**Kick-off: microprocessor prosthetic knee**

Above-knee amputees need a knee that stays safe when they load it bent on stairs and slopes, yet swings freely when they walk. We will develop a single-axis microprocessor knee. The wearer moves it; the knee only resists, under control and separately for bending and straightening. Plan for 8,000 a year.

**Use and loads**
- Wearer up to 136 kg; 3 million strides, tested to ISO 10328.
- Flexion from 0 to 130°.
- Hold 140 N m against bending from straight to 60°, and 60 N m at 80°.
- Take 140 N m at the end of extension.
- Swing at up to 400°/s.
- Change from free swing to stance resistance within 0.1 s.
- Measure knee angle, and knee moment in both directions.
- If power fails, the knee must go to a safe resistance.

**Interfaces**
- Top: standard four-sided prosthetic pyramid, for the socket adapter.
- Bottom: standard 34 mm tube, inserted 40 to 55 mm.
- Charging: our 12 V charger.

**Limits**
- With the knee straight: 310 mm long, 85 mm wide, 115 mm deep.
- Mass 1,235 g, without tube and oil.
- 45 hours on a charge. The battery must be replaceable without taking the joint apart.
- Rain, splashes and dust. Electronics, actuators and battery to IP67; the rest may get wet if it drains.

**Making it**
We have a precision machine shop and an assembly room. Our regular suppliers cover plastics and rubber, sheet metal, castings, forgings, extrusions, sintered parts, springs, heat treatment, plating, printed parts and electronics. We have no source for composite laminates.

# The design

## What the wearer asks of the joint

The hard case is a bent knee under load: 140 N m at 60°. Extension is the frequent case, because the leg lands on its stop at every stride. The wearer supplies all motion, so I need a strong brake that almost disappears in swing.

| Brake | At the brief's limits | Verdict |
|---|---|---|
| Geared motor on the axis | Even 1 N m at the motor needs 140:1, which the wearer must drive backwards in swing | Out |
| Rotary vane round the axis | A vane 42 mm wide, from radius 10 to 25, gives 220 N m at 200 bar, but its seals have square corners, which are harder to keep tight than a round piston's | Out |
| Hydraulic cylinder on a lever | Round seals; fits the shin's length | Chosen |

## One lever and a 26 mm bore

The rod pivot lies 24.4 mm from the knee axis, and the lower pivot 176 mm below it. The stroke is 27.6 mm. The lever arm is about 24 mm when straight, 15.2 mm at 60° and 6.6 mm at 80°.

- At 60°: 140 N m ÷ 15.2 mm = 9.2 kN. On 531 mm² that is 174 bar, so the flexion relief valve opens at 200 bar, or 10.6 kN.
- A 20 mm bore would need 294 bar, above the check valves' 280.
- The 8 mm rod carries 10.6 kN ÷ 50.3 mm² = 211 MPa in its shank. Its weakest sections are the 4.9 mm reliefs at the threads, where a preload of about 8 kN gives 8 kN ÷ 18.9 mm² = 424 MPa.
- The cylinder's thinnest round wall under pressure is 3.8 mm; its hoop stress at 200 bar is 20 MPa × (17² + 13.2²) ÷ (17² − 13.2²) = 81 MPa.

The price is a dead centre near 94°, where the brake has no lever. Beyond it the rod comes out again and the two valves change roles.

A spring-loaded accumulator takes the rod's volume: 27.6 mm × 50.3 mm² moves its 20 mm piston 4.4 mm. Short of dead centre, its 7 to 10 bar (12 with hot oil) also help to straighten the knee.

## Ending the travel

An extension stop on the frame would bypass the damper, and a force sensor there would miss the extension moment. So the piston lands on a TPU ring inside the cylinder's head. All 140 N m (5.8 kN at 24 mm) then pass the rod and the damper's bottom cap, where a strain gauge reads both directions. A replaceable TPU block under the frame's bridge ends flexion at 130°.

## Fast valves that seldom need holding current

At 400°/s the piston moves at 0.17 m/s and displaces 90 cm³/s. That is 9.4 m/s through a 3.5 mm port, so the other main oil ways are 3.8 mm or wider.

A solenoid would draw current to hold a part-open setting. I use two 7 mm rotary spools, one for bending and one for straightening, each on a 10 mm motor with 64:1 gears, which hold their setting unpowered. Only the flexion valve, once it has its return spring, will need current, and only while it is further open than its safe resistance. Pressure on one side of a shut spool would push with 20 MPa × 9.6 mm² = 192 N. At a friction coefficient of 0.1 that takes 0.067 N m, against the motor's rated 0.04. Grooves therefore carry the pressure to both sides. Seal and washer then take an estimated 0.02 N m; stall torque is 0.11.

## A battery inside the axle

Between the frame's bridge and the kneecap wall there are only 13 to 14 mm, too little for a 14.5 mm cell. The knee axle is wide anyway, so it becomes a 20 mm tube with a 15 mm bore, and the cell lies in it. Two sealed needle bearings share 10.6 kN. Bending is 5.3 kN × 15 mm = 80 N m on 537 mm³, or 149 MPa. Polymer washers take side thrust. A ring magnet on the head and a Hall sensor on the frame give the angle.

## Frame and head

A laminate frame would be lighter, but we have no source, and it would need metal inserts at its loaded bores. One aluminium casting includes the tube clamp, pivot bosses, cheeks and bridge. The cheeks thicken to 12 mm at the axle, where the damper pulls. A forged head carries the lever lugs and the screwed-in pyramid.

| Pieces | Material | Process and what it asks |
|---|---|---|
| Shin frame | Aluminium A356, T6 | Gravity die-cast round a sand core; 1.5° draft on the opening's edge; cheeks bored in line |
| Knee head | Aluminium 7075-T6 | Forged, then milled from the sides, top and rear |
| Cylinder with valve block | 7075-T6 | Sawn extrusion, bored from both ends, hard anodised, honed |
| Bottom cap, bulkhead, piston, cap nut, pivot inserts, sealing plug | 7075-T6 | Turned; the cap also milled and honed |
| Knee axle | 16MnCr5 | Turned, case-hardened, ground |
| Pyramid, spools, pivot pin, rod pin | Stainless 420 | Turned or cut from bar, hardened; spools and pins ground |
| Gland, axle nut, pivot screws | Stainless 303 | Turned |
| Piston rod; rod eye | 42CrMo4 | Turned, ground and chromed; milled and nickel-plated |
| Accumulator piston; spring | Acetal; chrome-silicon valve-spring wire | Turned; coiled and shot-peened |
| Motor plate | Aluminium 5052-H32 | Blanked; holes drilled and reamed in one set-up |
| Drive cover | PA6-GF30 | Moulded deep cup with draft |
| Top lid, electronics housing, port bezel | ASA | Moulded |
| Axis caps, their lids, pin plugs, stops, port cover | TPU | Moulded |
| Cable seal; gasket; cell pad | Silicone; NBR; foam | Pressed; die-cut; die-cut |
| Main board | FR4 | Etched and reflowed |

Bought: bearings, lined bushes, seals, check and relief valves, gear motors, cell, ring magnet, sensors, charging socket, oil-way plugs and standard screws.

## Six leads past a moving damper

The frame lets water in and drains, so each electrical part is potted, sealed or in a closed housing. The board hangs in a closed bell behind the kneecap, with one silicone seal in its mouth. The motors sit in a gasketed cover. The gauge's lead leaves beside the lower pivot, where the damper only rocks. Clips hold the leads on the side walls, and 100 mm of slack lets them be plugged in above the frame.

## Assembly and service

1. Fit inserts, port, flexion stop, angle sensor and clips to the frame.
2. Build the damper on the bench and fill it under vacuum, with a screw holding the accumulator back.
3. Lower it in and fit the lower pivot.
4. Lower the head in, push the axle through, and pin the rod eye.
5. Fit cell and caps, then plug in and lower the electronics.

To change the cell, both cap lids come off; its plug is pulled on the left and the cell leaves on the right.

## Verdicts and weak spots

| Target | Verdict |
|---|---|
| 136 kg, 3 million strides, ISO 10328 | To be tested |
| 0 to 130° | Met: 130° |
| 140 N m to 60° | Brake capacity met: 161 N m at 60°; structure to be tested |
| 60 N m at 80° | Brake capacity met: 70 N m |
| 140 N m in extension | To be tested; pad estimated to give 0.7 of 2.7 mm |
| 400°/s swing | To be tested |
| Change within 0.1 s | Estimated 0.07 s; to be tested |
| Angle, moment both ways | Angle met by layout. Moment **missed** near the 94° dead centre, where the damper has no lever, and on the flexion stop, which bypasses the gauge; elsewhere read both ways. Question to the buyer: is it needed at these two places, where the wearer sits or kneels? Accuracy to be tested |
| Safe resistance without power | **Missed**: the 70 mF reserve sets the flexion valve only while its motor works, which is to be tested; for a dead motor, a return spring is still to be worked out |
| Pyramid, 34 mm tube, 12 V | Tube met: bore 34 mm wide and 55 mm deep, upper clamp screw at 30 mm. Pyramid to be tried in a standard adapter. The socket is rated for 12 V; question to the buyer: does the charger's plug fit its four pins and 5.5 mm mouth? |
| 310 × 85 × 115 mm | Met: 281 × 84 × 101 mm |
| 1,235 g | **Missed**: frame group 729 + head 228 + cylinder 388 + rod 65 = 1,410 g |
| 45 h | Not shown: 1,000 mAh allows 22 mA on average, but the 3.3 V rail is planned for 50 mA, which drawn steadily would leave 1,000 ÷ 50 = 20 h. Processor and sensors must therefore sleep between readings or draw less; to be worked out again with the flexion valve's spring, then tested |
| Battery change | Met: only the cap lids, the cell's plug and a foam pad come off, and the 14.5 mm cell slides out of the axle's 15 mm bore |
| IP67; rain, dust and drainage | To be tested |
| 8,000 a year | Processes chosen for it; capacity to be confirmed |

- The aluminium frame is the main place to save mass. Question to the buyer: may the knee stay at least 175 g over, or is a thinner-walled frame milled from 7075-T6 worth its price? That frame must first be shown to save 175 of the frame group's 729 g, and to be millable inside its closed calf, nearly 100 mm deep.
- Near straight, the flexion relief opens only at about 250 N m. I estimate that cheeks 8 mm thick would then bear 135 to 155 MPa at their bores, against a yield of 165 to 185. At worst that would leave 165 ÷ 155 = 1.06, too little for a casting that holds the wearer up. So a boss outside each cheek makes it 12 mm thick there, and the section behind the bore grows from 56 to 80 mm²: 155 × 56 ÷ 80 = 109 MPa, which leaves 165 ÷ 109 = 1.5. Bosses and longer axle cost about 24 g. This is the first structural test.
- With oil 60 K warmer, an accumulator spring of plain spring steel is estimated to run just over its fatigue limit. So it is coiled from chrome-silicon valve-spring wire and shot-peened; it must still be tested hot.
- The valves have no return spring, so a failed motor leaves its valve where it stands. Stuck open, the flexion valve would let the knee fold under the wearer, so before release it needs a spring that turns it from open, dead motor and gears included, to its safe resistance. Opening it then takes over 2 × 0.02 = 0.04 N m, the motor's rating, and holding it open draws current, so motor, room and the 45 h must be worked out again; a jammed gear would still hold it, so the gears must be tested over the 3 million strides.

design.py (build123d, millimetres) builds the pieces and their assembly, and ends with product, the parts list, where each made piece names the folder of its shop programs. Its other words: bodies: what moves as one, the first standing still; joins: how the copies of a body hold; joints: a tree, each at 0 in the pose drawn; holds_by: the pair that keeps a setting, or hand, or load; stops: copies that meet at the end of a range; loops: pins that close a linkage; springs: their two ends; cables: drawn only; order: each copy with the way it comes from, and how far; show: about six seconds of the product at work; stands: false if it is held, hung or bolted down; mounted: what a wall, door or bench holds; part_of: the larger machine; limbs: a latch, tab or flap that bends as part of its piece; carries: the load of its use; yearly: how many are made in a year; spec: the ratings, loads, sizes and flows of such a product; drives: what moves each axis; tools: tool points with their payload. Part 1 of 3:

FILE: design.py
"""Microprocessor prosthetic knee: a shin frame, a knee head and a hydraulic damper with two servo valves. x runs rearward, y across, z up."""

import functools
import math
from bisect import bisect
from itertools import accumulate

from build123d import *


# ---- Axes
KNEE_Z = 244  # knee axis above the frame's lower end
PIVOT_X, PIVOT_Z = 6.5, 68  # lower pivot of the damper
LUG_X, LUG_Z = 24, 4.5  # rod pivot, on the head
LEAN = 5  # the pyramid leans back when the knee is straight
FLEXION = 130
VALVE_TURN = 105  # a valve's port is shut at 60 degrees and its metering slits at 95; the rest is overlap
GLUE = 0.1  # bond line
LEAD = 0.4  # lead-in chamfers

# ---- Shin frame. Rows: z, front, rear, half width, x of the widest line, fullness in front and behind
FRAME_ROWS = [
    (-1, -19.5, 28.5, 22, 2, 2.1, 3.4), (16, -21.8, 29.8, 23, 2, 2.1, 3.4), (36, -24.5, 31.5, 24.8, 3, 2.1, 3.2),
    (48, -26.3, 33.3, 26, 4, 2.2, 3.2), (58, -27.8, 36.8, 27, 5, 2.2, 3.2), (72, -30, 42.6, 28.2, 6, 2.2, 3.3),
    (86, -32, 47.5, 29.3, 6, 2.3, 3.4), (104, -34.5, 52, 30.4, 6, 2.3, 3.4), (128, -37.3, 55.4, 31.2, 5, 2.4, 3.5),
    (142, -38.5, 56.2, 31.4, 3, 2.4, 3.5), (160, -40, 57.5, 31.5, 0, 2.5, 3.5), (180, -40.8, 59, 31.6, -3, 2.5, 3.5),
    (195, -41.3, 60, 31.7, -5, 2.5, 3.5), (206, -42.8, 61, 31.9, -7, 2.5, 3.5), (218, -44.3, 62, 32.1, -8, 2.5, 3.5),
    (230, -44.6, 63, 32.2, -8, 2.5, 3.5), (246, -43.5, 64, 32.2, -8, 2.5, 3.5), (264, -41, 65, 32, -9, 2.6, 3.5)]
WALL, CALF_WALL = 2.7, 3.2
FOOT_ROOM = [  # the inside closes in over the solid foot
    (41, -17.5, 22, 18.5, 2, 2.1, 2.3), (48, -21.8, 28, 21.8, 4, 2.2, 3), (58, -24.7, 33.2, 23.9, 5, 2.2, 3.2), (72, -27.2, 39.4, 25.4, 6, 2.2, 3.3),
    (86, -29.2, 44.4, 26.5, 6, 2.3, 3.4)]
CHEEK_ROOM = [  # and the sides thicken toward the opening's edge and the knee axle, where the damper's 10.6 kN pull on them
    (180, -38.1, 55, 28.9, -3, 2.5, 2.4), (195, -38.6, 39, 28.9, -5, 2.5, 2), (206, -40, 27, 28.7, -7, 2.5, 2), (218, -41.5, 27, 27.8, -8, 2.65, 2),
    (230, -41.8, 38, 26.4, -8, 3, 2.5), (242, -41, 45, 25.9, -8, 3.2, 3), (263, -38.5, 48, 25.9, -9, 3.3, 3)]
CHEEK_R = 17.5
TOP_Z = KNEE_Z + CHEEK_R
OPENING = [(11.3, 227), (8, 214), (9.5, 206), (15, 198.5), (30, 180), (45, 158), (52.4, 145.5), (56, 136.5), (62, 118)]  # edge from cheek to calf
RIM_R = 1.4
RIM_DRAFT, RIM_Y = 1.5, 28  # the edge has draft for the die, and lies on its outline so far from the middle
CALF_LIP = [(0, 137.6), (11, 139.2), (16, 142.2), (19.3, 146.3), (21.3, 151.5), (22, 160)]  # y and z of the opening seen from behind, where its edge is square to the wall
FOOT_H, FOOT_ROUND, HEEL_ROUND = 12, 3.2, 7.6  # the foot rounds in by this much at the sides and behind
SEAT_Y = 36.7  # flat seats of the axis caps, on bosses that make the cheeks 12 thick round the knee axle
CHEEK_BOSS_R, CHEEK_BOSS_Y = 14.5, 24.6  # the thrust washers run on these
PIVOT_BOSS_R, PIVOT_BOSS_Y = 10, 13  # they stand on the foot, and end the tube's way in
LEAD_X, LEAD_D, LEAD_SEAL_L = -17.6, 5.5, 4  # the cell's lead passes the left cheek with its plug on
CAST_R = 1.5  # inside corners of the casting

# ---- Tube clamp, for the standard 34 mm prosthetic tube
TUBE_X, TUBE_D, TUBE_DEPTH, TUBE_LEAD = 2, 34, 55, 0.6
CLAMP_X, CLAMP_ZS, CLAMP_SEAT = 22.7, (13, 30), 8
CLAMP_HEAD_HOLE, CLAMP_HOLE, CLAMP_THREAD, CLAMP_THREAD_L = 9, 5.5, 5, 14
CLAMP_LIP_YS, CLAMP_LIP_D = (13.1, 16.1), 8.6  # the rear lip of each head's hole is cut back to where it is 0.8 thick
SLIT = 1.5

# ---- Knee axle
AXLE_D, AXLE_END_D, AXLE_BORE, AXLE_LIP_D, AXLE_PITCH = 20, 18, 15, 13, 0.75
AXLE_HEAD_D, AXLE_HEAD, AXLE_HEAD_Y, AXLE_NUT, AXLE_FLATS = 23.4, 1.6, 36.8, 2.8, 22
AXLE_PLAY, AXLE_RELIEF_Y, AXLE_RELIEF, AXLE_UNDERCUT = 0.02, 35.1, 1.5, 1.1  # H7 in the cheeks
BEARING_D, BEARING_L, BEARING_Y, NEEDLE_D, NEEDLES, BEARING_SEAL = 26, 14, 9.5, 2, 26, 2
BEARING_SEAT_D = BEARING_D - 0.04  # R7, as drawn cups want in light alloy
THRUST_D, THRUST, THRUST_SEAT_D, THRUST_SINK, THRUST_PLAY = 30, 1, 29.91, 0.5, 0.1
CELL_D, CELL_L, CELL_PAD_D, CELL_PAD = 14.5, 52, 13, 15.2
CELL_PLUG = (2, 4.2, 2.8, 5)  # x from the axis, width, height and length of the plug in the cell's end, half of which goes in
MAGNET_D, MAGNET_BORE, MAGNET_L = 37, 33, 3  # centred in a jig and bedded in silicone adhesive, so that the warm hub can grow inside the brittle ring

# ---- Axis caps
CAP_R, CAP_TIP_R, CAP_NOSE, CAP_H, CAP_WALL = 14.2, 4.2, 22.5, 5.5, 1.2
CAP_TOP_R, CAP_LID_D = 12.6, 21
CAP_LID_H, CAP_LEDGE_D, CAP_GRIP_D, CAP_GRIP_H, CAP_WAY_H = 1.6, 19, 23.1, 3, 3.6  # the lid's seat, the grip on the axle's head or nut, and the lead's way
CAP_PEG_X, CAP_PEG_D, CAP_PEG_L = -23.8, 3, 3.4
LID_RING, LID_RING_Z, LID_GROOVE = 0.25, 0.9, 0.17  # height and place of the ring on the lids and plugs, and its groove in the caps
CAP_SLOPE = [(-12, 5.1), (-28, 3)]  # ridge of the nose

# ---- Knee head, in its own frame: z along the pyramid
BARREL_R, HEAD_HALF, HUB_D, HUB_BORE = 20, 21, 32, 20.5
LUG_R, DECK_Z = 11.5, 16
FORK_HALF, FORK_FLOOR_X, FORK_LIP_X, FORK_LIP_Z, FORK_CORNER = 8.6, 13.7, 19.4, 14.8, 3.1
LUG_EDGE, LUG_EDGE_X = 0.7, 14  # chamfer round the lugs, and where it runs out on the deck
HEEL_X, HEEL_Z = -23.3, -11.7  # where the lugs' heels lie in full flexion
FACET_ANGLE, FACET_AT, FACET_W, FACET_SLOPE = -52, 6.6, 5.5, 30  # bevel under the lugs: which way it faces, and how far from the rod pivot it starts
DOME_R, DOME_Z = 22, 5
PIN_D, PIN_L, PLUG_D, PLUG_H = 10, 36, 12, 3
PIN_PLAY = 0.03  # both of the damper's pins are ground so much under size, for their lined bushes
LOCK_Y, LOCK_ANGLE, LOCK_L, LOCK_SEAT_D, LOCK_SEAT = 14.8, 25, 6, 6.2, 1.2  # two set screws bear on the rod pin
GREASE_Y, GREASE_ANGLE, GREASE_SEAT_R = 11.5, -40, 17.3  # two screws close the grease holes
GREASE_WAY_D, GREASE_WAY, GREASE_WAY_R, GREASE_WAY_Y = 10, 3, 13.8, 8.5  # a crescent leads the grease round the end of each bearing's cup

# ---- Standard four-sided prosthetic pyramid, in one piece with its dome
PYRAMID_BASE_Z, PYRAMID_EDGE_Z, PYRAMID_TOP_Z = 26.2, 34.3, 36.3
PYRAMID_BASE, PYRAMID_FLANK, PYRAMID_ROOT_R, PYRAMID_NECK_D, PYRAMID_CORNER_D = 12, 14, 2, 15.4, 19.6
PYRAMID_SEAT_Z, PYRAMID_SHIM, PYRAMID_STUD, PYRAMID_PITCH, PYRAMID_STUD_L, PYRAMID_RELIEF, PYRAMID_BORE = 18, 0.5, 16, 1, 7.4, 2, 7
PYRAMID_PIN_Z, PYRAMID_PIN_D, PYRAMID_PIN_L = 13.4, 3, 8
KEYWAY, KEYWAY_R, KEYWAY_TOP = 3.1, 6.4, 15.3  # one under each flank, open to the stud's end: the pin enters at every quarter turn and with every shim

# ---- Lower pivot
PIVOT_HEAD_D, PIVOT_HEAD, PIVOT_HEAD_Y, PIVOT_KEY, PIVOT_KEY_L, PIVOT_KEY_DRILL = 15.8, 2.5, 27.3, 4, 3.3, 4.5
PIVOT_D, PIVOT_PIN_HALF, PIVOT_THREAD, PIVOT_THREAD_L, PIVOT_TAP_L, PIVOT_DRILL_L = 10, 22.5, 6, 8, 9.6, 11.2
PIVOT_INSERT_D, PIVOT_FLANGE_D, PIVOT_FLANGE, PIVOT_INSERT_Y = 14, 16, 2, 10.6
TRUNNION_HALF, TRUNNION_END, TRUNNION_TOP, BUSH_D, BUSH_LEAD = 9.5, -11, 11, 12, 0.8

# ---- Damper, in its own frame: z from the lower pivot along the rod
TUBE_OD, CYLINDER_END, BLOCK_BOTTOM, BLOCK_TOP, NECK_TOP, GLAND_TOP = 34, 38, 56, 121, 130.5, 136
BLOCK_REAR, BLOCK_HALF, BLOCK_CORNER, BLOCK_FRONT = 31, 21, 8, 10
LOBE_R, LOBE_HALF, LOBE_TOP = 36.8, 5.2, 75.8  # two lobes, square to the valves' ports, leave 2.3 of metal all round their plugs
CROWN_R, CROWN_Z = 50, 86  # the block's back sweeps forward to its top
FLUTE_Y, FLUTE_R, FLUTE_DEPTH = 8, 8, 0.6  # two flutes run up the back, with the plugs on the band between them
NECK_D, NECK_TOP_D, GLAND_D, GLAND_FLATS = 23.5, 22.5, 14, 12
ROD_D, ROD_THREAD, ROD_PITCH, ROD_IN_PISTON, ROD_IN_EYE = 8, 6, 0.75, 9.5, 7.4
ROD_RELIEF, ROD_RELIEF_D, ROD_RELIEF_R, ROD_WASHER_D, ROD_WASHER = 1.5, 4.9, 0.5, 12, 1.2
EYE_R, EYE_HALF, EYE_NECK, EYE_NECK_HALF, EYE_REAR, EYE_SHIELD_Z, EYE_SCREW_Z = 8.7, 7.5, 12.5, 6, 9.5, (-5, 3), 0  # to clear the fork
BORE, BORE_TOP, PISTON_TOP, PISTON_L = 26, 113.2, 110.5, 10
PAD_D, PAD_BORE, PAD_H, PAD_GRIP, PAD_GROOVE = 23, 11, 4, 0.25, (2, 0.8)  # the extension stop, between piston and cylinder head
SEAT_BORE, SEAT_Z, BORE_LEAD, FEED_BORE, CAP_BORE, CAP_BORE_Z, BULKHEAD_TOP, BULKHEAD_L = 26.4, 64.8, 4, 27, 28, 52.4, 69.3, 11.3  # a cone leads each seal into its bore
CAP_THREAD, CAP_THREAD_L, CAP_OD, CAP_SHOULDER_Z, KEY_Z, KEY_D, KEY_DEPTH, KEY_SLOT = 30, 8.5, 25, 45.5, 48.7, 2, 1.6, (3.4, 2.05)
GAUGE, GAUGE_Z, GAUGE_FLAT, GAUGE_SINK, TIE_Z, TIE_W, TIE = (3, 4, 2), 27, 6, 0.3, 17, 2.5, 1  # the strain gauge on the bottom cap, and the tie that holds its lead
NUT_L, NUT_COLLAR, NUT_SLOT, NUT_SLOT_DEPTH = 10.5, 3, 3, 2
GLAND_THREAD, GLAND_THREAD_L, GLAND_SEAT, SEAL_D, SEAL_L, GUIDE_D, GUIDE_L = 18, 7.5, 120.5, 14, 4.4, 10, 10
STORE_BORE, STORE_FLOOR, STORE_TOP, STORE_L, STORE_TRAVEL = 20, 13, 53, 8, 8  # accumulator: 4.4 of travel for the rod, the rest for oil 60 K warmer
STORE_PLAY, STORE_GROOVE_D = 0.3, 16.5  # 80 K takes up half of the play
HOLD_THREAD, HOLD_SCREW_L, HOLD_WAY, HOLD_HOLE, VENT_D, VENT_L, VENT_Z = 2.5, 40, 3.4, 2.7, 3, 2.2, 6.3  # way of the screw that holds it back for filling, then the breather's seat
SPRING_D, SPRING_WIRE, SPRING_COILS, SPRING_FREE = 18.5, 2.6, 5.5, 42  # 7 to 10 bar, which push the rod out with 34 to 49 N and straighten the knee
WIPER_Z, WIPER_GROOVE_D, WIPER_GROOVE = 132.4, 10.65, 2
BULKHEAD_FLANGE, BULKHEAD_WAIST, BULKHEAD_WAIST_D, BULKHEAD_RING_Z, BULKHEAD_RING_WIDTH, BULKHEAD_GROOVE_D, BACKUP = 1.5, 4.5, 23, 7.4, 3, 24.1, 1
BULKHEAD_NOTCH, BULKHEAD_FOOT, BULKHEAD_FOOT_D = 6, 3, 18
BAND_Z, RING_Z, STORE_RING_Z, CAP_RING_Z = 1.1, 5.3, 2.7, 53.1  # grooves in the pistons and the bottom cap
RING_DEPTH, RING_WIDTH = 1.65, 2.65  # grooves for 2 mm O-rings
SLIPPER_D, SLIPPER_GROOVE_D, SLIPPER_GROOVE = 24, 21.1, 2.2  # the piston's seal: a PTFE ring over an O-ring
BAND_D, BAND_L, SPANNER_Y, SPANNER_D = 23, 3.15, 7.5, 3  # piston guide ring, and two holes for a pin spanner
INSERT_L, CHECK_D, CHECK_HOLE, CHECK_X, RELIEF_D, RELIEF_HOLE, RELIEF_X = 7.3, 8, 6, 3.5, 5.5, 2.5, -7  # check and relief valves
BULKHEAD_RELIEF_X = -5.5
VALVE_X, VALVE_Y, SPOOL_D, SPOOL_L, SPOOL_BORE, SPOOL_PLAY, TANG, TANG_L, TANG_PLAY = 24.5, 11.5, 7, 21, 4, 0.006, 2, 3.8, 0.04  # each spool is matched to its honed bore when the pins and plugs are in
SPOOL_WASHER, SPOOL_FLANGE_R, SPOOL_FLANGE, SPOOL_LEAD, STOP_PIN_D, STOP_PIN_L, STOP_PIN_SINK, STOP_WAY = 0.5, 5.3, 1.5, 0.3, 2, 8, 2, 2.5
SPOOL_GROOVE_Z, SPOOL_GROOVE_D, SPOOL_GROOVE = 4.7, 5.45, 1.5
VALVE_MOUTH_D = 7.1  # each valve's bore is wider up to the spool's drain channel, where the stop pin and the riser's plug press on its wall
DRAIN_Z, BALANCE_Z, CHANNEL_D, CHANNEL, DRAIN_D = 7.2, 10, 6, 1.1, 1
BYPASS_ZS, BYPASS_R, BYPASS = (11.7, 14), 3, 1
METER, METER_END, METER_OFFSET = 0.4, 65, 0.8  # width of a metering slit, the angle at which it runs out, and how far its floor is off centre
DRILLING, CROSS_D, REFILL_D, PORT_D, LOWER_PORT, FEED_Z, GALLERY_X, GALLERY_Z = 4, 3.8, 4.2, 3.5, 71.2, 61.8, 23, 82.5
RETURN_X, RETURN_D, RETURN_TOP, REFILL_X, RISER_R, UPPER_PORT = 21.2, 8.3, 96, 19.5, 18.9, 111  # oil ways along the cylinder
RETURN_THREAD, RETURN_PITCH, RETURN_PLUG_L, RETURN_SLOT = 9, 0.75, 3.8, (1.2, 1.2)  # a screwed plug closes the return
WAY_PLUG, PLUG_SINK, GALLERY_SINK, DEEP_SINK = (4.5, 3), 0.5, 1.5, 4.5  # expanding plugs close the others, each against a step and sunk to where the metal is thick enough
FILL_PLUG_AT, FILL_HEAD, FILL_THREAD, FILL_PITCH, FILL_L = [(25.8, 103), (29.3, 84)], (7, 1.5), 5, 0.5, 4  # x and z of the seats of the plugs that bleed and fill it

# ---- Valve drives
PLATE, PLATE_FRONT, PLATE_REAR, PLATE_HALF, PLATE_SCREW, THERMISTOR_X = 4, 9, 31.4, 20, (13.3, 15.7), 20.6
MOTOR_W, MOTOR_D, MOTOR_FLANGE, MOTOR_GEARS, MOTOR_CAN, MOTOR_L, MOTOR_SCREWS, MOTOR_SHAFT = 12, 10, 2.5, 16, 16, 37, 9, 8
COVER_HALF, COVER_BOTTOM, COVER_WALL, COVER_CORNER, COVER_DRAFT = 19.2, 11.2, 1.2, 6, 0.6
COVER_R = COVER_WALL / 2  # inside corners; the outside ones have one wall more
SADDLE_Z, SADDLE_HALF = 15.9, 4.2  # the cover's screw lies between the motors' ends
GASKET, SQUEEZE = 1, 0.2

# ---- The frame's bridge, which ties the cheeks and carries the flexion stop, and the electronics, from the knee axis
BRIDGE_REAR, BRIDGE_FRONT, BRIDGE_TOP, BRIDGE_BOTTOM = -21.2, -27.6, 2, -11
BRIDGE_LIP = [(BRIDGE_REAR, -3), (-19.2, -9), (-18.6, BRIDGE_BOTTOM)]  # it reaches round the head's barrel, over the heels
STOP_X, STOP_HALF, STOP_SEAT_Z, STOP_PEG_X, STOP_PEG_Y, STOP_PEG_D, STOP_PEG_L = (-27.4, -19.4), 14.2, -9, -24.2, 8, 2.5, 5
POST_Y, LID_SCREW_X, LID_SCREW_Y, LID_SCREW_Z, LID_SCREW_L = 17, -30.5, 20.2, 18.6, 8
HOUSING = [(-28, 16.5), (-33.9, 16.5), (-37.2, 9)]  # half of its outline at the mouth
HOUSING_MOUTH, HOUSING_SINK, HOUSING_WALL, HOUSING_DRAFT, HOUSING_CORNER = -48, 1.6, 1.2, 0.5, 2.5
HOUSING_R = HOUSING_WALL / 2  # inside, round its ceiling; the outside has one wall more
BOARD_X, BOARD_W, BOARD_L, BOARD_T, GUIDE_Y, RIB_L = -30.4, 28.6, 58.4, 1, 13.5, 30
SOUND_Y, SOUND_Z, SOUND_D = 4, -8, 2.5  # the hole in front of the beeper
SEAL_H, SEAL_GRIP, SEAL_PIN_D, SEAL_PIN_L, ENTRY_X = 4, 0.3, 2, 32, -33.2
THIN_CABLE, THICK_CABLE = 1.6, 2.2
ENTRIES = [(-11, THIN_CABLE), (-6.8, THICK_CABLE), (-2.2, THIN_CABLE), (2.2, THIN_CABLE), (6.8, THICK_CABLE), (11, THIN_CABLE)]
HALL = (-20.9, 22.9, 4.6, 2.4, 6)  # x, y, length, width, height

# ---- Clips that hold the leads on the side walls, clear of the damper and the head
CLIP_W, CLIP_L, CLIP_BASE, CLIP_TONGUE, CLIP_ROOM = 7, 6, 1, 0.8, 4.6
SIDE_CLIP_X, SIDE_CLIP_ZS, TOP_CLIP_AT = 7, (124, 166), (-19, 205)

# ---- Top lid
LID_ROW, LID_H, LID_ROUND = (-39.9, 30, 30.6, -9, 2.6, 3.5), 5, 12
LID_CUT = [(-22.1, 21.8), (-4, 26.6)]  # half of the bay round the head
LID_SCOOP = [(26.5, 1.2), (32, 5.5)]  # radius from the pyramid's axis, and height: room for the socket's adapter
LID_HORN = [(-28, 5.2), (-12, 3.7), (-6, 0)]

# ---- Charging port
PORT_X, PORT_Z, PORT_TILT = 39.9, 67.7, 21
BEZEL_HALF, BEZEL_FOOT_R, BEZEL_TOP, BEZEL_H = 11.4, 9.5, 20, 2.4
SOCKET_D, SOCKET_L, SOCKET_MOUTH = 8, 9, 5.5
FLAP_TOP, FLAP_H, FLAP_RIB, FLAP_FOLD, FLAP_PEG_Y, FLAP_PEG_D = 10.5, 2, 1.4, 5.5, 7.5, 2.5

LOW, HIGH = (Align.CENTER, Align.CENTER, Align.MIN), (Align.CENTER, Align.CENTER, Align.MAX)
SIDES = (-1, 1)


def swung(x, z, angle):
    """A point of the side view, turned about the origin as the knee bends."""
    c, s = math.cos(math.radians(angle)), math.sin(math.radians(angle))
    return x * c + z * s, z * c - x * s


def polar(r, angle, centre=(0, 0)):
    return centre[0] + r * math.cos(math.radians(angle)), centre[1] + r * math.sin(math.radians(angle))


EYE_X, EYE_Z = swung(LUG_X, LUG_Z, LEAN)[0], KNEE_Z + swung(LUG_X, LUG_Z, LEAN)[1]
DAMPER_L = math.hypot(EYE_X - PIVOT_X, EYE_Z - PIVOT_Z)
DAMPER_LEAN = math.degrees(math.atan2(EYE_X - PIVOT_X, EYE_Z - PIVOT_Z))
STROKE = DAMPER_L - math.hypot(PIVOT_X, KNEE_Z - PIVOT_Z) + math.hypot(LUG_X, LUG_Z)
ROD_L = DAMPER_L - EYE_NECK - ROD_WASHER - PISTON_TOP
VALVE_ANGLE = math.degrees(math.atan2(VALVE_Y, VALVE_X))
RISER_X, RISER_Y = polar(RISER_R, VALVE_ANGLE)
PIVOT_SHOULDER = PIVOT_PIN_HALF - PIVOT_HEAD_Y
PIVOT_TIP = PIVOT_SHOULDER - PIVOT_THREAD_L
CAP_TOP = BULKHEAD_TOP - BULKHEAD_L
CAP_GROOVE_D, CAP_GROOVE = CAP_BORE - 2 * RING_DEPTH, BACKUP + RING_WIDTH  # the O-ring, and a back-up ring on its dry side
PAD_SEAT = PISTON_TOP + PAD_H
SPRING_L = STORE_TOP - STORE_L - STORE_FLOOR
HOLD_L = TRUNNION_END + HOLD_SCREW_L - STORE_FLOOR - STORE_TRAVEL
COVER_RIM = BLOCK_BOTTOM - PLATE - GASKET + SQUEEZE
HUB_HALF = CHEEK_BOSS_Y - THRUST_PLAY - THRUST + THRUST_SINK
HEAD_SEAT_Z = PYRAMID_SEAT_Z - PYRAMID_SHIM
LID_Z = CHEEK_R
HOUSING_TOP = LID_Z + HOUSING_SINK - GLUE
BOARD_Z = HOUSING_TOP - HOUSING_WALL - BOARD_L
SEAL_Z = BOARD_Z + SQUEEZE - SEAL_H

KNEE = Location((0, 0, KNEE_Z))
HEAD = KNEE * Rot(0, LEAN, 0)
DAMPER = Location((PIVOT_X, 0, PIVOT_Z), (0, DAMPER_LEAN, 0))
EYE = DAMPER * Pos(0, 0, DAMPER_L)
PORT = Location(Plane((PORT_X, 0, PORT_Z), x_dir=(0, 1, 0), z_dir=(math.cos(math.radians(PORT_TILT)), 0, -math.sin(math.radians(PORT_TILT)))))


def outward(side, y, x=0, z=0):
    """A place y to one side of the middle, with its z pointing away from the middle."""
    return Location((x, side * y, z), (-90 * side, 0, 0))


def facing(at, way):
    return Location(Plane(at, z_dir=way))


# ---------------------------------------------------------------- outlines and lofts
def half_section(z, front, rear, half, mid, full_front, full_rear, side, lean=0.02, spans=16):
    """One side of a level section: two quarter superellipses, which lean in from the parting plane."""
    fine = []
    for k in range(401):
        along = -math.cos(k * math.pi / 400)
        full, reach = (full_front, mid - front) if along < 0 else (full_rear, rear - mid)
        out = half * math.sin(k * math.pi / 400) ** (2 / full) if 0 < k < 400 else 0
        fine.append(Vector(mid + (reach - lean * out) * math.copysign(abs(along) ** (2 / full), along), side * out, z))
    run = [0, *accumulate((b - a).length for a, b in zip(fine, fine[1:]))]
    spots = [(bisect(run, s := run[-1] * k / spans) - 1, s) for k in range(1, spans)]
    points = [fine[0], *(fine[i] + (fine[i + 1] - fine[i]) * ((s - run[i]) / (run[i + 1] - run[i])) for i, s in spots), fine[-1]]
    ways = [Vector(lean, way * side, 0).normalized() * (run[-1] / spans) for way in (1, -1)]
    return Edge.make_spline(points, ways, parameters=list(range(spans + 1)), scale=False)


def row_at(rows, z):
    """The row at height z, on curves that pass through the given rows and never overshoot them."""
    rates = [[(v - u) / (b[0] - a[0]) for u, v in zip(a, b)] for a, b in zip(rows, rows[1:])]
    slopes = [rates[0], *([2 * p * q / (p + q) if p * q > 0 else 0 for p, q in zip(a, b)] for a, b in zip(rates, rates[1:])), rates[-1]]
    k = min(max(bisect([r[0] for r in rows], z) - 1, 0), len(rows) - 2)
    h = rows[k + 1][0] - rows[k][0]
    t = (z - rows[k][0]) / h
    return [(1 + 2 * t) * (1 - t) ** 2 * a + t * (1 - t) ** 2 * h * p + t * t * (3 - 2 * t) * b + t * t * (t - 1) * h * q
            for a, b, p, q in zip(rows[k], rows[k + 1], slopes[k], slopes[k + 1])]


def even(rows, count, start=None, end=None):
    start, end = start or rows[0][0], end or rows[-1][0]
    return [row_at(rows, start + (end - start) * k / (count - 1)) for k in range(count)]


def inset(row, by, behind=None):
    return row[0], row[1] + by, row[2] - (behind or by), row[3] - by, *row[4:]


def body(rows):
    return Solid.make_loft([Wire([half_section(*row, 1), half_section(*row, -1)]) for row in rows])


def profile(*points):
    """A closed outline in the side plane: half a section to revolve, or a shape to extrude across."""
    with BuildSketch(Plane.XZ) as sketch:
        Polygon(*points, align=None)
    return sketch.sketch


def groove(r_top, r_root, z, width):
    return [(r_top, z), (r_root, z), (r_root, z + width), (r_top, z + width)]


def both_sides(half):
    """A symmetric outline from its points at +y, which run from rear to front."""
    return [*half, *((x, -y) for x, y in reversed(half))]


def teardrop(r, tip_r, nose, plane):
    turn = 180 - math.degrees(math.acos((r - tip_r) / nose))
    with BuildSketch(plane) as sketch:
        with BuildLine():
            ThreePointArc(polar(r, -turn), (r, 0), polar(r, turn))
            Line(polar(r, turn), polar(tip_r, turn, (-nose, 0)))
            ThreePointArc(polar(tip_r, turn, (-nose, 0)), (-nose - tip_r, 0), polar(tip_r, -turn, (-nose, 0)))
            Line(polar(tip_r, -turn, (-nose, 0)), polar(r, -turn))
        make_face()
    return sketch.sketch


def shield(grow, plane):
    """Outline of the charging port."""
    foot, half, top = BEZEL_FOOT_R + grow, BEZEL_HALF + grow, BEZEL_TOP + grow
    with BuildSketch(plane) as sketch:
        with BuildLine():
            ThreePointArc(polar(foot, 184), (0, -foot), polar(foot, -4))
            Line(polar(foot, -4), (half, top - 4))
            ThreePointArc((half, top - 4), (0, top), (-half, top - 4))
            Line((-half, top - 4), polar(foot, 184))
        make_face()
        fillet(sketch.vertices().group_by(Axis.Y)[-1], 3.2 + grow)
    return sketch.sketch


def housing_outline(grow, z):
    """The housing's section at a height; it narrows from its mouth upward."""
    grow -= (z - HOUSING_MOUTH) * math.tan(math.radians(HOUSING_DRAFT))
    with BuildSketch(Plane.XY.offset(z)) as sketch:
        Polygon(*both_sides(HOUSING), align=None)
        if grow:
            offset(amount=grow, kind=Kind.INTERSECTION)
        fillet(sketch.vertices(), HOUSING_CORNER + grow)
    return sketch.sketch


def cover_outline(grow, z):
    with BuildSketch(Plane.XY.offset(z)) as sketch:
        with Locations((VALVE_X, 0)):
            RectangleRounded(2 * (PLATE_REAR - VALVE_X + grow), 2 * (COVER_HALF + grow), COVER_CORNER + grow)
    return sketch.sketch


def drill_point(d, depth):
    """The room that a twist drill leaves, from z = 0 down."""
    return Solid.revolve(profile((0, 0), (d / 2, 0), (d / 2, -depth), (0, -depth - 0.3 * d)).face(), 360, Axis.Z)


def holes(table):
    """Cutters for a table of drillings: mouth, direction, drill, depth and, if tapped, thread and its depth."""
    for at, way, d, depth, *tapped in table:
        place = facing(at, -Vector(way))
        yield place * drill_point(d, depth)
        if tapped:
            yield place * Solid.make_cylinder(tapped[0] / 2, tapped[1], Plane.XY.offset(-tapped[1]))


# ---------------------------------------------------------------- shin frame
ROOM_ROWS = [*FOOT_ROOM, *(inset(row, WALL, CALF_WALL) for row in FRAME_ROWS if FOOT_ROOM[-1][0] < row[0] < CHEEK_ROOM[0][0]), *CHEEK_ROOM]
STOP_PEG_AT = [(STOP_PEG_X, side * STOP_PEG_Y) for side in SIDES]
LID_SCREW_AT = [(LID_SCREW_X, side * LID_SCREW_Y) for side in SIDES]
FRAME_HOLES = [  # for the lid's screws, the flexion stop's pegs, the caps' pegs and the cell's lead
    *(((x, y, TOP_Z), (0, 0, -1), 1.6, LID_SCREW_L + 1, 2, LID_SCREW_L - 0.5) for x, y in LID_SCREW_AT),
    *(((x, y, KNEE_Z + BRIDGE_TOP), (0, 0, -1), STOP_PEG_D, BRIDGE_TOP - STOP_SEAT_Z + 1) for x, y in STOP_PEG_AT),
    *(((CAP_PEG_X, side * SEAT_Y, KNEE_Z), (0, -side, 0), CAP_PEG_D, CAP_PEG_L + 0.5) for side in SIDES),
    ((LEAD_X, -SEAT_Y, KNEE_Z), (0, 1, 0), LEAD_D, SEAT_Y - CHEEK_BOSS_Y + CAST_R)]


@functools.cache
def frame_skin(stock=0.0):
    """The frame's outside; stock is left on the seats of the caps."""
    lean = math.tan(math.radians(RIM_DRAFT))
    with BuildPart() as skin:
        add(body(even(FRAME_ROWS, 25, FOOT_H)))
        with BuildSketch(Pos(RIM_Y * lean, 0, 0) * Plane.XZ):
            with BuildLine():
                Polyline(OPENING[-1], (OPENING[-1][0], -5), (-60, -5), (-60, TOP_Z), (0, TOP_Z))
                cheek = CenterArc((0, KNEE_Z), CHEEK_R, 90, -117)
                Spline(cheek @ 1, *OPENING, tangents=(cheek % 1, (0.3, -0.95)))
            make_face()
        half = extrude(amount=40, dir=(-lean, 1, 0), mode=Mode.PRIVATE)
        add(half + mirror(half, Plane.XZ, mode=Mode.PRIVATE), mode=Mode.INTERSECT)
        fillet([e for e in skin.edges() if e.bounding_box().min.Z > OPENING[-1][1] and e.bounding_box().size.Y > 0.01], RIM_R)
        add(body([foot_row(k / 8) for k in range(9)]))
        for side in SIDES:
            seat = Plane(KNEE * outward(side, SEAT_Y))
            loft([teardrop(CAP_R + 1.2 - 0.054 * stock, CAP_TIP_R + 1.2 - 0.26 * stock, CAP_NOSE, seat.offset(stock)), teardrop(CAP_R + 1.7, CAP_TIP_R + 3.6, CAP_NOSE, seat.offset(-9.2))])
    return skin.part


def foot_row(t):
    """A section of the foot, which closes in round the tube; t runs from 0 at the end to 1."""
    z, front, rear, half, mid, full_front, full_rear = row_at(FRAME_ROWS, FOOT_H * t * (0.2 + 0.8 * t))
    side, back = (1 - t) ** 2.2, (1 - z / FOOT_H) ** 2
    return z, front + FOOT_ROUND * side * 0.85, rear - HEEL_ROUND * back, half - FOOT_ROUND * side, mid, full_front, full_rear + (full_front - full_rear) * back


def bridge():
    """The bridge between the cheeks, with a post at each end for the lid."""
    with BuildPart() as part:
        with BuildSketch(Plane.XZ):
            Polygon((BRIDGE_FRONT, BRIDGE_TOP), (BRIDGE_REAR, BRIDGE_TOP), *BRIDGE_LIP, (BRIDGE_FRONT, BRIDGE_BOTTOM), align=None)
        extrude(amount=SEAT_Y, both=True)
        with BuildSketch(Plane.XY.offset(BRIDGE_BOTTOM)):
            with Locations((BRIDGE_FRONT, 0)):
                Rectangle(16, 2 * SEAT_Y, align=(Align.MAX, Align.CENTER))
                RectangleRounded(32, 2 * POST_Y, CAST_R, align=(Align.MAX, Align.CENTER), mode=Mode.SUBTRACT)
        extrude(amount=CHEEK_R - BRIDGE_BOTTOM + 5)
        with Locations((BRIDGE_FRONT, 0, STOP_SEAT_Z)):
            Box(30, 2 * STOP_HALF + 0.6, 5, align=HIGH, mode=Mode.SUBTRACT)
    return part.part


def pivot_boss():
    """A boss of the lower pivot with the rib that stands it on the foot, from its inner face outward."""
    with BuildPart() as boss:
        with BuildSketch():
            with Locations((0, (PIVOT_Z - FOOT_ROOM[0][0]) / 2)):
                SlotCenterToCenter(PIVOT_Z - FOOT_ROOM[0][0], 2 * PIVOT_BOSS_R, rotation=90)
        extrude(amount=PIVOT_HEAD_Y - PIVOT_BOSS_Y + 2, taper=-3)
        fillet(boss.edges().group_by(Axis.Z)[0], 1)
    return boss.part


@functools.cache
def frame_room(stock=0.0):
    """The frame's inside, as a sand core makes it; stock is left on the cheeks' bosses."""
    with BuildPart() as room:
        add(body(even(ROOM_ROWS, 33)))
        with BuildSketch(Plane.YZ.offset(OPENING[-1][0])):
            with BuildLine():
                lip = Spline(*((-y, z) for y, z in CALF_LIP[:0:-1]), *CALF_LIP)
                Line(lip @ 1, lip @ 0)
            make_face()
        extrude(amount=25, dir=(-1, 0, 0))
        add(KNEE * bridge(), mode=Mode.SUBTRACT)
        with Locations(*(KNEE * outward(side, CHEEK_BOSS_Y - stock) for side in SIDES)):
            Cone(CHEEK_BOSS_R - stock, CHEEK_BOSS_R + 3, 3 + stock, align=LOW, mode=Mode.SUBTRACT)
        boss = outward(1, PIVOT_BOSS_Y, PIVOT_X, PIVOT_Z) * pivot_boss()
        add([boss, mirror(boss, Plane.XZ, mode=Mode.PRIVATE)], mode=Mode.SUBTRACT)
        wall = [(e, e.bounding_box()) for face in room.faces().sort_by(SortBy.AREA)[-2:] for e in face.edges() if abs(e.center().Y) > PIVOT_BOSS_Y + CAST_R]
        ribs = [e for e, box in wall if FOOT_ROOM[1][0] < box.max.Z < FOOT_ROOM[-1][0] and abs(e.center().X - PIVOT_X) < PIVOT_BOSS_R + CAST_R]
        ends = [e for e, box in wall if KNEE_Z - CHEEK_R < box.min.Z < box.max.Z + 0.1 < TOP_Z and box.max.X < -CHEEK_R and abs(e.center().Y) > HEAD_HALF]
        fillet(ribs + ends, CAST_R)
    return room.part


def wall_point(side, x, z):
    """A point on the inside of a side wall."""
    _, front, rear, half, mid, full_front, full_rear = row_at(ROOM_ROWS, z)
    full, reach = (full_front, mid - front) if x < mid else (full_rear, rear - mid)
    return Vector(x, side * half * (1 - (abs(x - mid) / reach) ** full) ** (1 / full), z)


def clip_place(side, x, z):
    """Where a clip sticks to a side wall: its z points into the frame, and its x along the wall."""
    front, rear = (wall_point(side, x + end * CLIP_W / 2, z) for end in SIDES)
    up = wall_point(side, x, z + CLIP_L / 2) - wall_point(side, x, z - CLIP_L / 2)
    return Location(Plane((front + rear) / 2, x_dir=rear - front, z_dir=(rear - front).cross(up) * side).offset(GLUE))


SIDE_CLIPS = {side: [clip_place(side, SIDE_CLIP_X, z) for z in SIDE_CLIP_ZS] for side in SIDES}
TOP_CLIPS = {side: clip_place(side, *TOP_CLIP_AT) for side in SIDES}
CLIPS = [place for side in SIDES for place in (*SIDE_CLIPS[side], TOP_CLIPS[side])]


@functools.cache
def make_shin_frame():
    r = TUBE_D / 2
    with BuildPart() as frame:
        add(frame_skin())
        add(frame_room(), mode=Mode.SUBTRACT)
        add(Pos(TUBE_X, 0, 0) * Solid.revolve(profile((0, -1), (r + TUBE_LEAD + 1, -1), (r, TUBE_LEAD), (r, TUBE_DEPTH), (0, TUBE_DEPTH)).face(), 360, Axis.Z), mode=Mode.SUBTRACT)
        for side, d in zip(SIDES, (AXLE_D, AXLE_END_D)):
            with Locations(KNEE * outward(side, SEAT_Y)):
                CounterSinkHole((d + AXLE_PLAY) / 2, d / 2 + LEAD, SEAT_Y - CHEEK_BOSS_Y + 1, 90)
        with Locations(*(outward(side, SEAT_Y, PIVOT_X, PIVOT_Z) for side in SIDES)):
            CounterBoreHole(PIVOT_INSERT_D / 2, PIVOT_FLANGE_D / 2 + 0.1, SEAT_Y - PIVOT_HEAD_Y + PIVOT_FLANGE, SEAT_Y - PIVOT_INSERT_Y)
        with Locations(*(outward(-1, 0, CLAMP_X, z) for z in CLAMP_ZS)):
            Cylinder(CLAMP_HOLE / 2, 30, align=LOW, mode=Mode.SUBTRACT)
            Cylinder(CLAMP_THREAD / 2, CLAMP_THREAD_L, align=HIGH, mode=Mode.SUBTRACT)
            with Locations((0, 0, CLAMP_SEAT)):
                Cylinder(CLAMP_HEAD_HOLE / 2, 20, align=LOW, mode=Mode.SUBTRACT)
        with BuildSketch(Plane.YZ.offset(CLAMP_X)):
            with Locations(*((-y - CLAMP_LIP_D, z) for y, z in zip(CLAMP_LIP_YS, CLAMP_ZS))):
                SlotOverall(2 * CLAMP_LIP_D, CLAMP_LIP_D)
        extrude(amount=CLAMP_HEAD_HOLE, mode=Mode.SUBTRACT)
        with Locations(*(outward(1, CLAMP_THREAD_L, CLAMP_X, z) for z in CLAMP_ZS)):
            Cylinder(CLAMP_HOLE / 2, 20, align=LOW, mode=Mode.SUBTRACT)
        add(holes(FRAME_HOLES), mode=Mode.SUBTRACT)
        extrude(shield(2 * GLUE, Plane(PORT).offset(-GLUE)), 5, mode=Mode.SUBTRACT)
        with Locations(PORT):
            Cylinder(SOCKET_D / 2 + GLUE, 12, mode=Mode.SUBTRACT)
        extrude(profile((TUBE_X, -1), (50, -1), (50, PORT_Z - 4), (TUBE_X, PORT_Z + 14)), SLIT / 2, both=True, mode=Mode.SUBTRACT)
    return frame.part


def make_pivot_insert():
    # It is pressed in from outside until its flange lands, and its inner end guides the damper
    r, flange, bore, long = PIVOT_INSERT_D / 2 + 0.015, PIVOT_FLANGE_D / 2, PIVOT_D / 2, PIVOT_HEAD_Y - PIVOT_INSERT_Y
    with BuildPart() as insert:
        revolve(profile((bore + LEAD, 0), (r - LEAD, 0), (r, 3 * LEAD), (r, long - PIVOT_FLANGE), (flange, long - PIVOT_FLANGE), (flange, long),
                        (bore + LEAD, long), (bore, long - LEAD), (bore, LEAD)), Axis.Z)
    return insert.part


def make_pivot_pin():
    # It runs from wall to wall, and is hardened for the damper's 10.6 kN
    with BuildPart() as pin:
        Cylinder((PIVOT_D - PIN_PLAY) / 2, 2 * PIVOT_PIN_HALF)
        chamfer(pin.edges().filter_by(GeomType.CIRCLE), 0.6)
        add(holes(((0, 0, side * PIVOT_PIN_HALF), (0, 0, -side), PIVOT_THREAD - 1, PIVOT_DRILL_L, PIVOT_THREAD, PIVOT_TAP_L) for side in SIDES), mode=Mode.SUBTRACT)
    return pin.part


def make_pivot_screw():
    # Its shoulder seats on the end of the pin
    head, thread, r = PIVOT_HEAD_D / 2, PIVOT_THREAD / 2, PIVOT_D / 2 - 0.05
    with BuildPart() as screw:
        revolve(profile((0, PIVOT_TIP), (thread - 0.6, PIVOT_TIP), (thread, PIVOT_TIP + 0.6), *groove(thread, thread - 0.7, PIVOT_SHOULDER - 1.5, 1.5)[:3],
                        (r - 0.3, PIVOT_SHOULDER), (r, PIVOT_SHOULDER + 0.3), (r, 0), (head, 0), (head, PIVOT_HEAD / 2), (5, PIVOT_HEAD), (0, PIVOT_HEAD)), Axis.Z)
        add(holes([((0, 0, PIVOT_HEAD), (0, 0, -1), PIVOT_KEY - 0.1, PIVOT_KEY_DRILL)]), mode=Mode.SUBTRACT)
        with BuildSketch(Plane.XY.offset(PIVOT_HEAD)):
            RegularPolygon(PIVOT_KEY / 2 + 0.03, 6, major_radius=False)
        extrude(amount=-PIVOT_KEY_L, mode=Mode.SUBTRACT)
    return screw.part

def make_knee_axle():
    # Its nut clamps the right cheek against its shoulder; in the left cheek it slides, and its head is for the spanner
    r, neck, head, end = AXLE_D / 2, AXLE_END_D / 2, AXLE_HEAD_D / 2, SEAT_Y + AXLE_NUT
    back, bore, lip = -AXLE_HEAD_Y - AXLE_HEAD, AXLE_BORE / 2, AXLE_LIP_D / 2
    with BuildPart() as axle:
        revolve(profile((lip + LEAD, back), (head, back), (head, -AXLE_HEAD_Y), *groove(r, r - 0.3, -AXLE_HEAD_Y, AXLE_UNDERCUT)[1:], (r, CHEEK_BOSS_Y - 0.8), (r - 0.2, CHEEK_BOSS_Y),
                        (neck, CHEEK_BOSS_Y), *groove(neck, neck - 0.5, AXLE_RELIEF_Y, AXLE_RELIEF), (neck, end - 0.5), (neck - 0.5, end), (bore + 0.3, end), (bore, end - 0.3),
                        (bore, -CELL_L / 2), (lip, -CELL_L / 2), (lip, back + LEAD)), Axis.Z)
        with BuildSketch():
            RegularPolygon(AXLE_FLATS / 2, 6, major_radius=False)
        extrude(amount=2 * end, both=True, mode=Mode.INTERSECT)
    return axle.part


def make_axle_nut():
    with BuildPart() as nut:
        Cylinder(AXLE_HEAD_D / 2, AXLE_NUT, align=LOW)
        chamfer(nut.edges().group_by(Axis.Z)[-1], 0.3)
        Hole(AXLE_END_D / 2)
        with BuildSketch():
            RegularPolygon(AXLE_FLATS / 2, 6, major_radius=False)
        extrude(amount=AXLE_NUT, mode=Mode.INTERSECT)
    return nut.part


def nose_slope(drop):
    """All that lies above the ridge of a cap's nose."""
    (x0, z0), (x1, z1) = CAP_SLOPE
    far = z0 + (z0 - z1) / (x0 - x1) * (20 - x0)
    return Solid.extrude(Pos(0, -20, -drop) * profile((x1, z1), (20, far), (20, 15), (x1, 15)).face(), (0, 40, 0))


@functools.cache
def cap_outside():
    r, ring = CAP_LID_D / 2, CAP_H - LID_RING_Z
    with BuildPart() as cap:
        loft([teardrop(CAP_R, CAP_TIP_R, CAP_NOSE, Plane.XY), teardrop(CAP_TOP_R, CAP_TIP_R - CAP_R + CAP_TOP_R, CAP_NOSE, Plane.XY.offset(CAP_H - 0.4))])
        add(nose_slope(0), mode=Mode.SUBTRACT)
        fillet([e for e in cap.edges() if e.bounding_box().min.Z > 1 and e.bounding_box().size.Y > 0.01 and e.bounding_box().size.X > 0.01], 0.9)
        with Locations((0, 0, CAP_H - 2)):
            Cone(CAP_TOP_R - 0.2, CAP_TOP_R - 0.7, 2, align=LOW)
        with BuildSketch(Plane.XY.offset(CAP_H)):  # notch to pry the lid out
            with Locations((-CAP_LID_D / 2 - 0.4, 0)):
                RectangleRounded(4, 6, 1.5)
        extrude(amount=-0.9, taper=5, mode=Mode.SUBTRACT)
        revolve(profile((0, CAP_GRIP_H), (CAP_LEDGE_D / 2, CAP_GRIP_H), (CAP_LEDGE_D / 2, CAP_H - CAP_LID_H), (r, CAP_H - CAP_LID_H), (r, ring - 0.4), (r + LID_GROOVE, ring),
                        (r, ring + 0.4), (r, CAP_H), (0, CAP_H)), Axis.Z, mode=Mode.SUBTRACT)
        with Locations((CAP_PEG_X, 0)):
            Cylinder(CAP_PEG_D / 2 + 0.05, CAP_PEG_L, align=HIGH)
        chamfer(cap.edges().group_by(Axis.Z)[0], LEAD)
    return cap.part


@functools.cache
def cap_room():
    with BuildPart() as room:
        with BuildSketch():
            with Locations((LEAD_X / 2, 0)):
                SlotCenterToCenter(-LEAD_X, LEAD_D)
        extrude(amount=CAP_WAY_H, taper=3)
        add(nose_slope(CAP_WALL), mode=Mode.SUBTRACT)
        Cylinder(CAP_GRIP_D / 2, CAP_GRIP_H, align=LOW)
        Cone(CAP_GRIP_D / 2 + LEAD, CAP_GRIP_D / 2, LEAD, align=LOW)
    return room.part


def make_axis_cap():
    # It is pushed onto the axle's head or nut and into the cheek with its peg, and comes off by hand
    with BuildPart() as cap:
        add(cap_outside())
        add(cap_room(), mode=Mode.SUBTRACT)
    return cap.part


def press_lid(d, high, skin):
    """A shallow soft lid with a ring that seals and grips in a round hole; its face lies at z = 0."""
    r = d / 2
    with BuildPart() as lid:
        revolve(profile((0, -0.2), (0.6, -0.2), (0.9, 0), (r - 0.3, 0), (r, -0.3), (r, 0.4 - LID_RING_Z), (r + LID_RING, -LID_RING_Z), (r, -0.4 - LID_RING_Z), (r - 0.2, -high),
                        (r - 1.2, -high), (r - 1.4, -skin), (0, -skin)), Axis.Z)
    return lid.part


def make_cap_lid():
    return press_lid(CAP_LID_D, CAP_LID_H, CAP_WALL + 0.1)


def make_pin_plug():
    return press_lid(PLUG_D, PLUG_H, CAP_WALL + 0.1)


def make_cell_pad():
    with BuildPart() as pad:
        Cylinder(CELL_PAD_D / 2, CELL_PAD, align=LOW)
    return pad.part


# ---------------------------------------------------------------- knee head
LUG_ARC = 130


def head_outline():
    heel = -LEAN - FLEXION
    root, chin = swung(-math.sqrt(BARREL_R**2 - HEEL_Z**2), HEEL_Z, heel), (-BARREL_R, 0)
    with BuildSketch(Plane.XZ) as sketch:
        with BuildLine():
            lug = CenterArc((LUG_X, LUG_Z), LUG_R, 90, -LUG_ARC)
            Polyline(lug @ 1, swung(HEEL_X, HEEL_Z, heel), root)
            ThreePointArc(root, (0, -BARREL_R), chin)
            Polyline(chin, (-FORK_LIP_X, DECK_Z), lug @ 0)
        make_face()
        fillet(sketch.vertices().sort_by_distance((*root, 0))[0], 1.5)
    return sketch.sketch


def on_dome(z):
    return math.sqrt(DOME_R**2 - (z - DOME_Z) ** 2), z


def radial(angle, r, y, centre=(0, 0)):
    """Mouth and direction of a hole that points at a centre in the side view."""
    (x, z), (u, w) = polar(r, angle, centre), polar(-1, angle)
    return (x, y, z), (u, 0, w)


LOCK_HOLES = [(*radial(LOCK_ANGLE, LUG_R, side * LOCK_Y, (LUG_X, LUG_Z)), 4.2, LUG_R - 0.8, 5, LUG_R - 2.3) for side in SIDES]
GREASE_HOLES = [(*radial(GREASE_ANGLE, GREASE_SEAT_R, side * GREASE_Y), 2.05, 8, 2.5, 5.5) for side in SIDES]
GREASE_SEAT_D, STUD_HOLE_Z = 5, 7
GREASE_WAY_AT = polar(GREASE_WAY_R - GREASE_WAY_D / 2, GREASE_ANGLE)
PYRAMID_PIN_X = -KEYWAY_R - PYRAMID_PIN_L / 2
HEAD_PIN_HOLE = [((-BARREL_R, 0, PYRAMID_PIN_Z), (1, 0, 0), PYRAMID_PIN_D - 0.02, 2 + BARREL_R - PYRAMID_STUD / 2)]


def lug_edge():
    """What the chamfer takes off the right lug: along the deck from its run-out, and round the rod pivot."""
    with BuildPart() as edge:
        with BuildSketch(Plane.YZ.offset(LUG_X)) as section:
            Polygon((HEAD_HALF, DECK_Z - LUG_EDGE), (HEAD_HALF, DECK_Z + 1), (HEAD_HALF - LUG_EDGE - 1, DECK_Z + 1), align=None)
        revolve(axis=Axis((LUG_X, 0, LUG_Z), (0, 1, 0)), revolution_arc=LUG_ARC)
        extrude(section.sketch, LUG_X - LUG_EDGE_X, dir=(-1, 0, 0))
        with Locations(outward(1, HEAD_HALF, LUG_EDGE_X, DECK_Z + 1)):
            Cone(0, LUG_EDGE + 1, LUG_EDGE + 1, align=HIGH)
    return edge.part


def make_knee_head():
    (u, w), drop = polar(1, FACET_ANGLE), FACET_W * math.tan(math.radians(FACET_SLOPE))
    with BuildPart() as head:
        extrude(head_outline(), HEAD_HALF, both=True)
        with Locations(*(outward(side, 0) for side in SIDES)):
            add(Solid.revolve(profile((0, 0), (HUB_D / 2, 0), (HUB_D / 2, HUB_HALF - LEAD), (HUB_D / 2 - LEAD, HUB_HALF), (0, HUB_HALF)).face(), 360, Axis.Z))
        with BuildSketch(Plane.XZ):  # the foot of the pyramid's dome
            with BuildLine():
                Polyline(on_dome(HEAD_SEAT_Z), (0, HEAD_SEAT_Z), (0, DECK_Z), on_dome(DECK_Z))
                RadiusArc(on_dome(HEAD_SEAT_Z), on_dome(DECK_Z), DOME_R)
            make_face()
        revolve(axis=Axis.Z)
        with Locations((0, 0, HEAD_SEAT_Z)):
            Hole(PYRAMID_STUD / 2, HEAD_SEAT_Z - STUD_HOLE_Z - 2)
            Hole((PYRAMID_STUD - PYRAMID_PITCH) / 2, HEAD_SEAT_Z - STUD_HOLE_Z)
        with Locations((FORK_LIP_X, 0, 0)):
            Box(30, 2 * FORK_HALF, 60, align=(Align.MIN, Align.CENTER, Align.CENTER), mode=Mode.SUBTRACT)
        with BuildSketch(Plane.YZ.offset(FORK_FLOOR_X)):
            with Locations((0, FORK_LIP_Z - 20)):
                RectangleRounded(2 * FORK_HALF, 40, FORK_CORNER)
        extrude(amount=10, mode=Mode.SUBTRACT)
        with BuildSketch(Plane((LUG_X + FACET_AT * u, 0, LUG_Z + FACET_AT * w), x_dir=(0, 1, 0), z_dir=(w, 0, -u))):
            Polygon((HEAD_HALF, 0), (HEAD_HALF, 2 * FACET_W), (HEAD_HALF - drop, FACET_W), align=None)
            mirror(about=Plane.YZ)
        extrude(amount=2 * BARREL_R, both=True, mode=Mode.SUBTRACT)
        add([lug_edge(), mirror(lug_edge(), Plane.XZ, mode=Mode.PRIVATE)], mode=Mode.SUBTRACT)
        with Locations(*(outward(side, HUB_HALF) for side in SIDES)):
            CounterBoreHole(HUB_BORE / 2, THRUST_SEAT_D / 2, THRUST_SINK, HUB_HALF + 1)
        with Locations(*(outward(side, HUB_HALF - THRUST_SINK) for side in SIDES)):
            CounterSinkHole(BEARING_SEAT_D / 2, BEARING_D / 2 + LEAD, HUB_HALF - THRUST_SINK - BEARING_Y, 90)
        with Locations(*(outward(side, HEAD_HALF, LUG_X, LUG_Z) for side in SIDES)):
            CounterBoreHole(PIN_D / 2, PLUG_D / 2, PLUG_H, HEAD_HALF)
        with Locations(*(facing(at, -Vector(way)) for at, way, *_ in GREASE_HOLES)):
            Cylinder(GREASE_SEAT_D / 2, 4, align=LOW, mode=Mode.SUBTRACT)
        with Locations(*(outward(side, GREASE_WAY_Y, *GREASE_WAY_AT) for side in SIDES)):
            Cylinder(GREASE_WAY_D / 2, GREASE_WAY, align=LOW, mode=Mode.SUBTRACT)
        with Locations(*(facing(at, -Vector(way)) for at, way, *_ in LOCK_HOLES)):
            Cylinder(LOCK_SEAT_D / 2, 2 * LOCK_SEAT, mode=Mode.SUBTRACT)
        add(holes(LOCK_HOLES + GREASE_HOLES + HEAD_PIN_HOLE), mode=Mode.SUBTRACT)
    return head.part


def pyramid_profile():
    """Half the section of the pyramid as turned, in the head's frame."""
    stud, end, bore = PYRAMID_STUD / 2, PYRAMID_SEAT_Z - PYRAMID_STUD_L, PYRAMID_BORE / 2
    neck = (PYRAMID_NECK_D / 2, DOME_Z + math.sqrt(DOME_R**2 - PYRAMID_NECK_D**2 / 4))
    with BuildSketch(Plane.XZ) as sketch:
        with BuildLine():
            shank = Polyline((0, PYRAMID_TOP_Z), (0, PYRAMID_SEAT_Z + 0.6 * bore), (bore, PYRAMID_SEAT_Z), (bore, end), (stud - 0.6, end), (stud, end + 0.6),
                             (stud, PYRAMID_SEAT_Z - PYRAMID_RELIEF))
            TangentArc(shank @ 1, (stud, PYRAMID_SEAT_Z), tangent=(-1, 0))
            Line((stud, PYRAMID_SEAT_Z), on_dome(PYRAMID_SEAT_Z))
            RadiusArc(neck, on_dome(PYRAMID_SEAT_Z), DOME_R)
            Line(neck, (PYRAMID_CORNER_D / 2, PYRAMID_EDGE_Z))
            TangentArc((0, PYRAMID_TOP_Z), (PYRAMID_CORNER_D / 2, PYRAMID_EDGE_Z), tangent=(1, 0))
        make_face()
        fillet(sketch.vertices().sort_by_distance((*neck, 0))[0], PYRAMID_ROOT_R)
    return sketch.sketch


def make_pyramid():
    # It is run down dry, and the shim is chosen by the angle that it lacks: 0.01 is 3.6 degrees, and 0.25 a quarter turn. With locking compound, it then stands square
    # between 80 and 100 N m, and the pin is pressed into the keyway that faces it. 26 kN keep its dome shut on the head up to 140 N m
    root = (PYRAMID_BASE / 2, PYRAMID_BASE_Z)
    with BuildSketch(Plane.XZ) as flank:
        with Locations(Location(root, -PYRAMID_FLANK)):
            RectangleRounded(15, 15, PYRAMID_ROOT_R, align=(Align.MIN, Align.MIN))
    with BuildPart() as pyramid:
        revolve(pyramid_profile(), Axis.Z)
        cut = extrude(flank.sketch, 15, both=True, mode=Mode.PRIVATE)
        with PolarLocations(0, 4):
            add(cut, mode=Mode.SUBTRACT)
        with BuildSketch(Plane.XY.offset(KEYWAY_TOP)):
            with PolarLocations(KEYWAY_R + KEYWAY, 4):
                SlotCenterToCenter(2 * KEYWAY, KEYWAY)
        extrude(amount=-PYRAMID_STUD_L, mode=Mode.SUBTRACT)
    return pyramid.part


def make_rod_pin():
    with BuildPart() as pin:
        Cylinder((PIN_D - PIN_PLAY) / 2, PIN_L)
        chamfer(pin.edges().filter_by(GeomType.CIRCLE), 0.6)
    return pin.part


# ---------------------------------------------------------------- damper
FLUTE_AT = [(BLOCK_REAR + FLUTE_R - FLUTE_DEPTH, side * FLUTE_Y) for side in SIDES]


def block_outline(lobes=False):
    turn = math.degrees(math.atan2(BLOCK_HALF, BLOCK_FRONT) + math.acos(TUBE_OD / 2 / math.hypot(BLOCK_FRONT, BLOCK_HALF)))
    with BuildSketch(Plane.XY.offset(BLOCK_BOTTOM)) as sketch:
        with BuildLine():
            Polyline(polar(TUBE_OD / 2, -turn), (BLOCK_FRONT, -BLOCK_HALF), (BLOCK_REAR, -BLOCK_HALF), (BLOCK_REAR, BLOCK_HALF), (BLOCK_FRONT, BLOCK_HALF), polar(TUBE_OD / 2, turn))
            ThreePointArc(polar(TUBE_OD / 2, turn), (-TUBE_OD / 2, 0), polar(TUBE_OD / 2, -turn))
        make_face()
        fillet(sketch.vertices().group_by(Axis.X)[-1], BLOCK_CORNER)
        with Locations(*FLUTE_AT):
            Circle(FLUTE_R, mode=Mode.SUBTRACT)
        if lobes:
            root, tip = BLOCK_REAR - BLOCK_CORNER, polar(LOBE_HALF, VALVE_ANGLE - 90, polar(LOBE_R, VALVE_ANGLE))
            corner = (tip[0] - (BLOCK_HALF - tip[1]) * math.tan(math.radians(VALVE_ANGLE)), BLOCK_HALF)
            Polygon((root, FLUTE_Y), (BLOCK_REAR - FLUTE_DEPTH, FLUTE_Y), tip, corner, (root, BLOCK_HALF), align=None)
            mirror(about=Plane.XZ)
            fillet([sketch.vertices().sort_by_distance((x, side * y, 0))[0] for x, y in (tip, corner) for side in SIDES], 1)
    return sketch.sketch


def port_drilling(side, end):
    """Through a valve's bore toward the cylinder's axis, down to radius end."""
    return (*polar(LOBE_R, side * VALVE_ANGLE), LOWER_PORT), (*polar(-1, side * VALVE_ANGLE), 0), PORT_D, LOBE_R - end


# Flexion: lower chamber, left valve, gallery, check valve in the return, upper chamber.
# Extension: upper chamber, riser, right valve, gallery, return, feed, check valve in the bulkhead, lower chamber.
# Overload: in flexion from the lower chamber through the bulkhead to the accumulator, in extension from the upper chamber through the piston to the lower.
# Beyond 94 degrees the lever is past dead centre and the rod comes out again, so the two valves change parts.
MOTOR_AT = [(VALVE_X, side * VALVE_Y) for side in SIDES]
STOP_PIN_AT = [polar(SPOOL_FLANGE_R, side * VALVE_ANGLE, at) for side, at in zip(SIDES, MOTOR_AT)]
PLATE_SCREW_AT = [(PLATE_SCREW[0], side * PLATE_SCREW[1]) for side in SIDES]
SPOOL_SEAT = SPOOL_WASHER + SPOOL_FLANGE + 0.1
VALVE_MOUTH_L = SPOOL_WASHER + DRAIN_Z + CHANNEL / 2
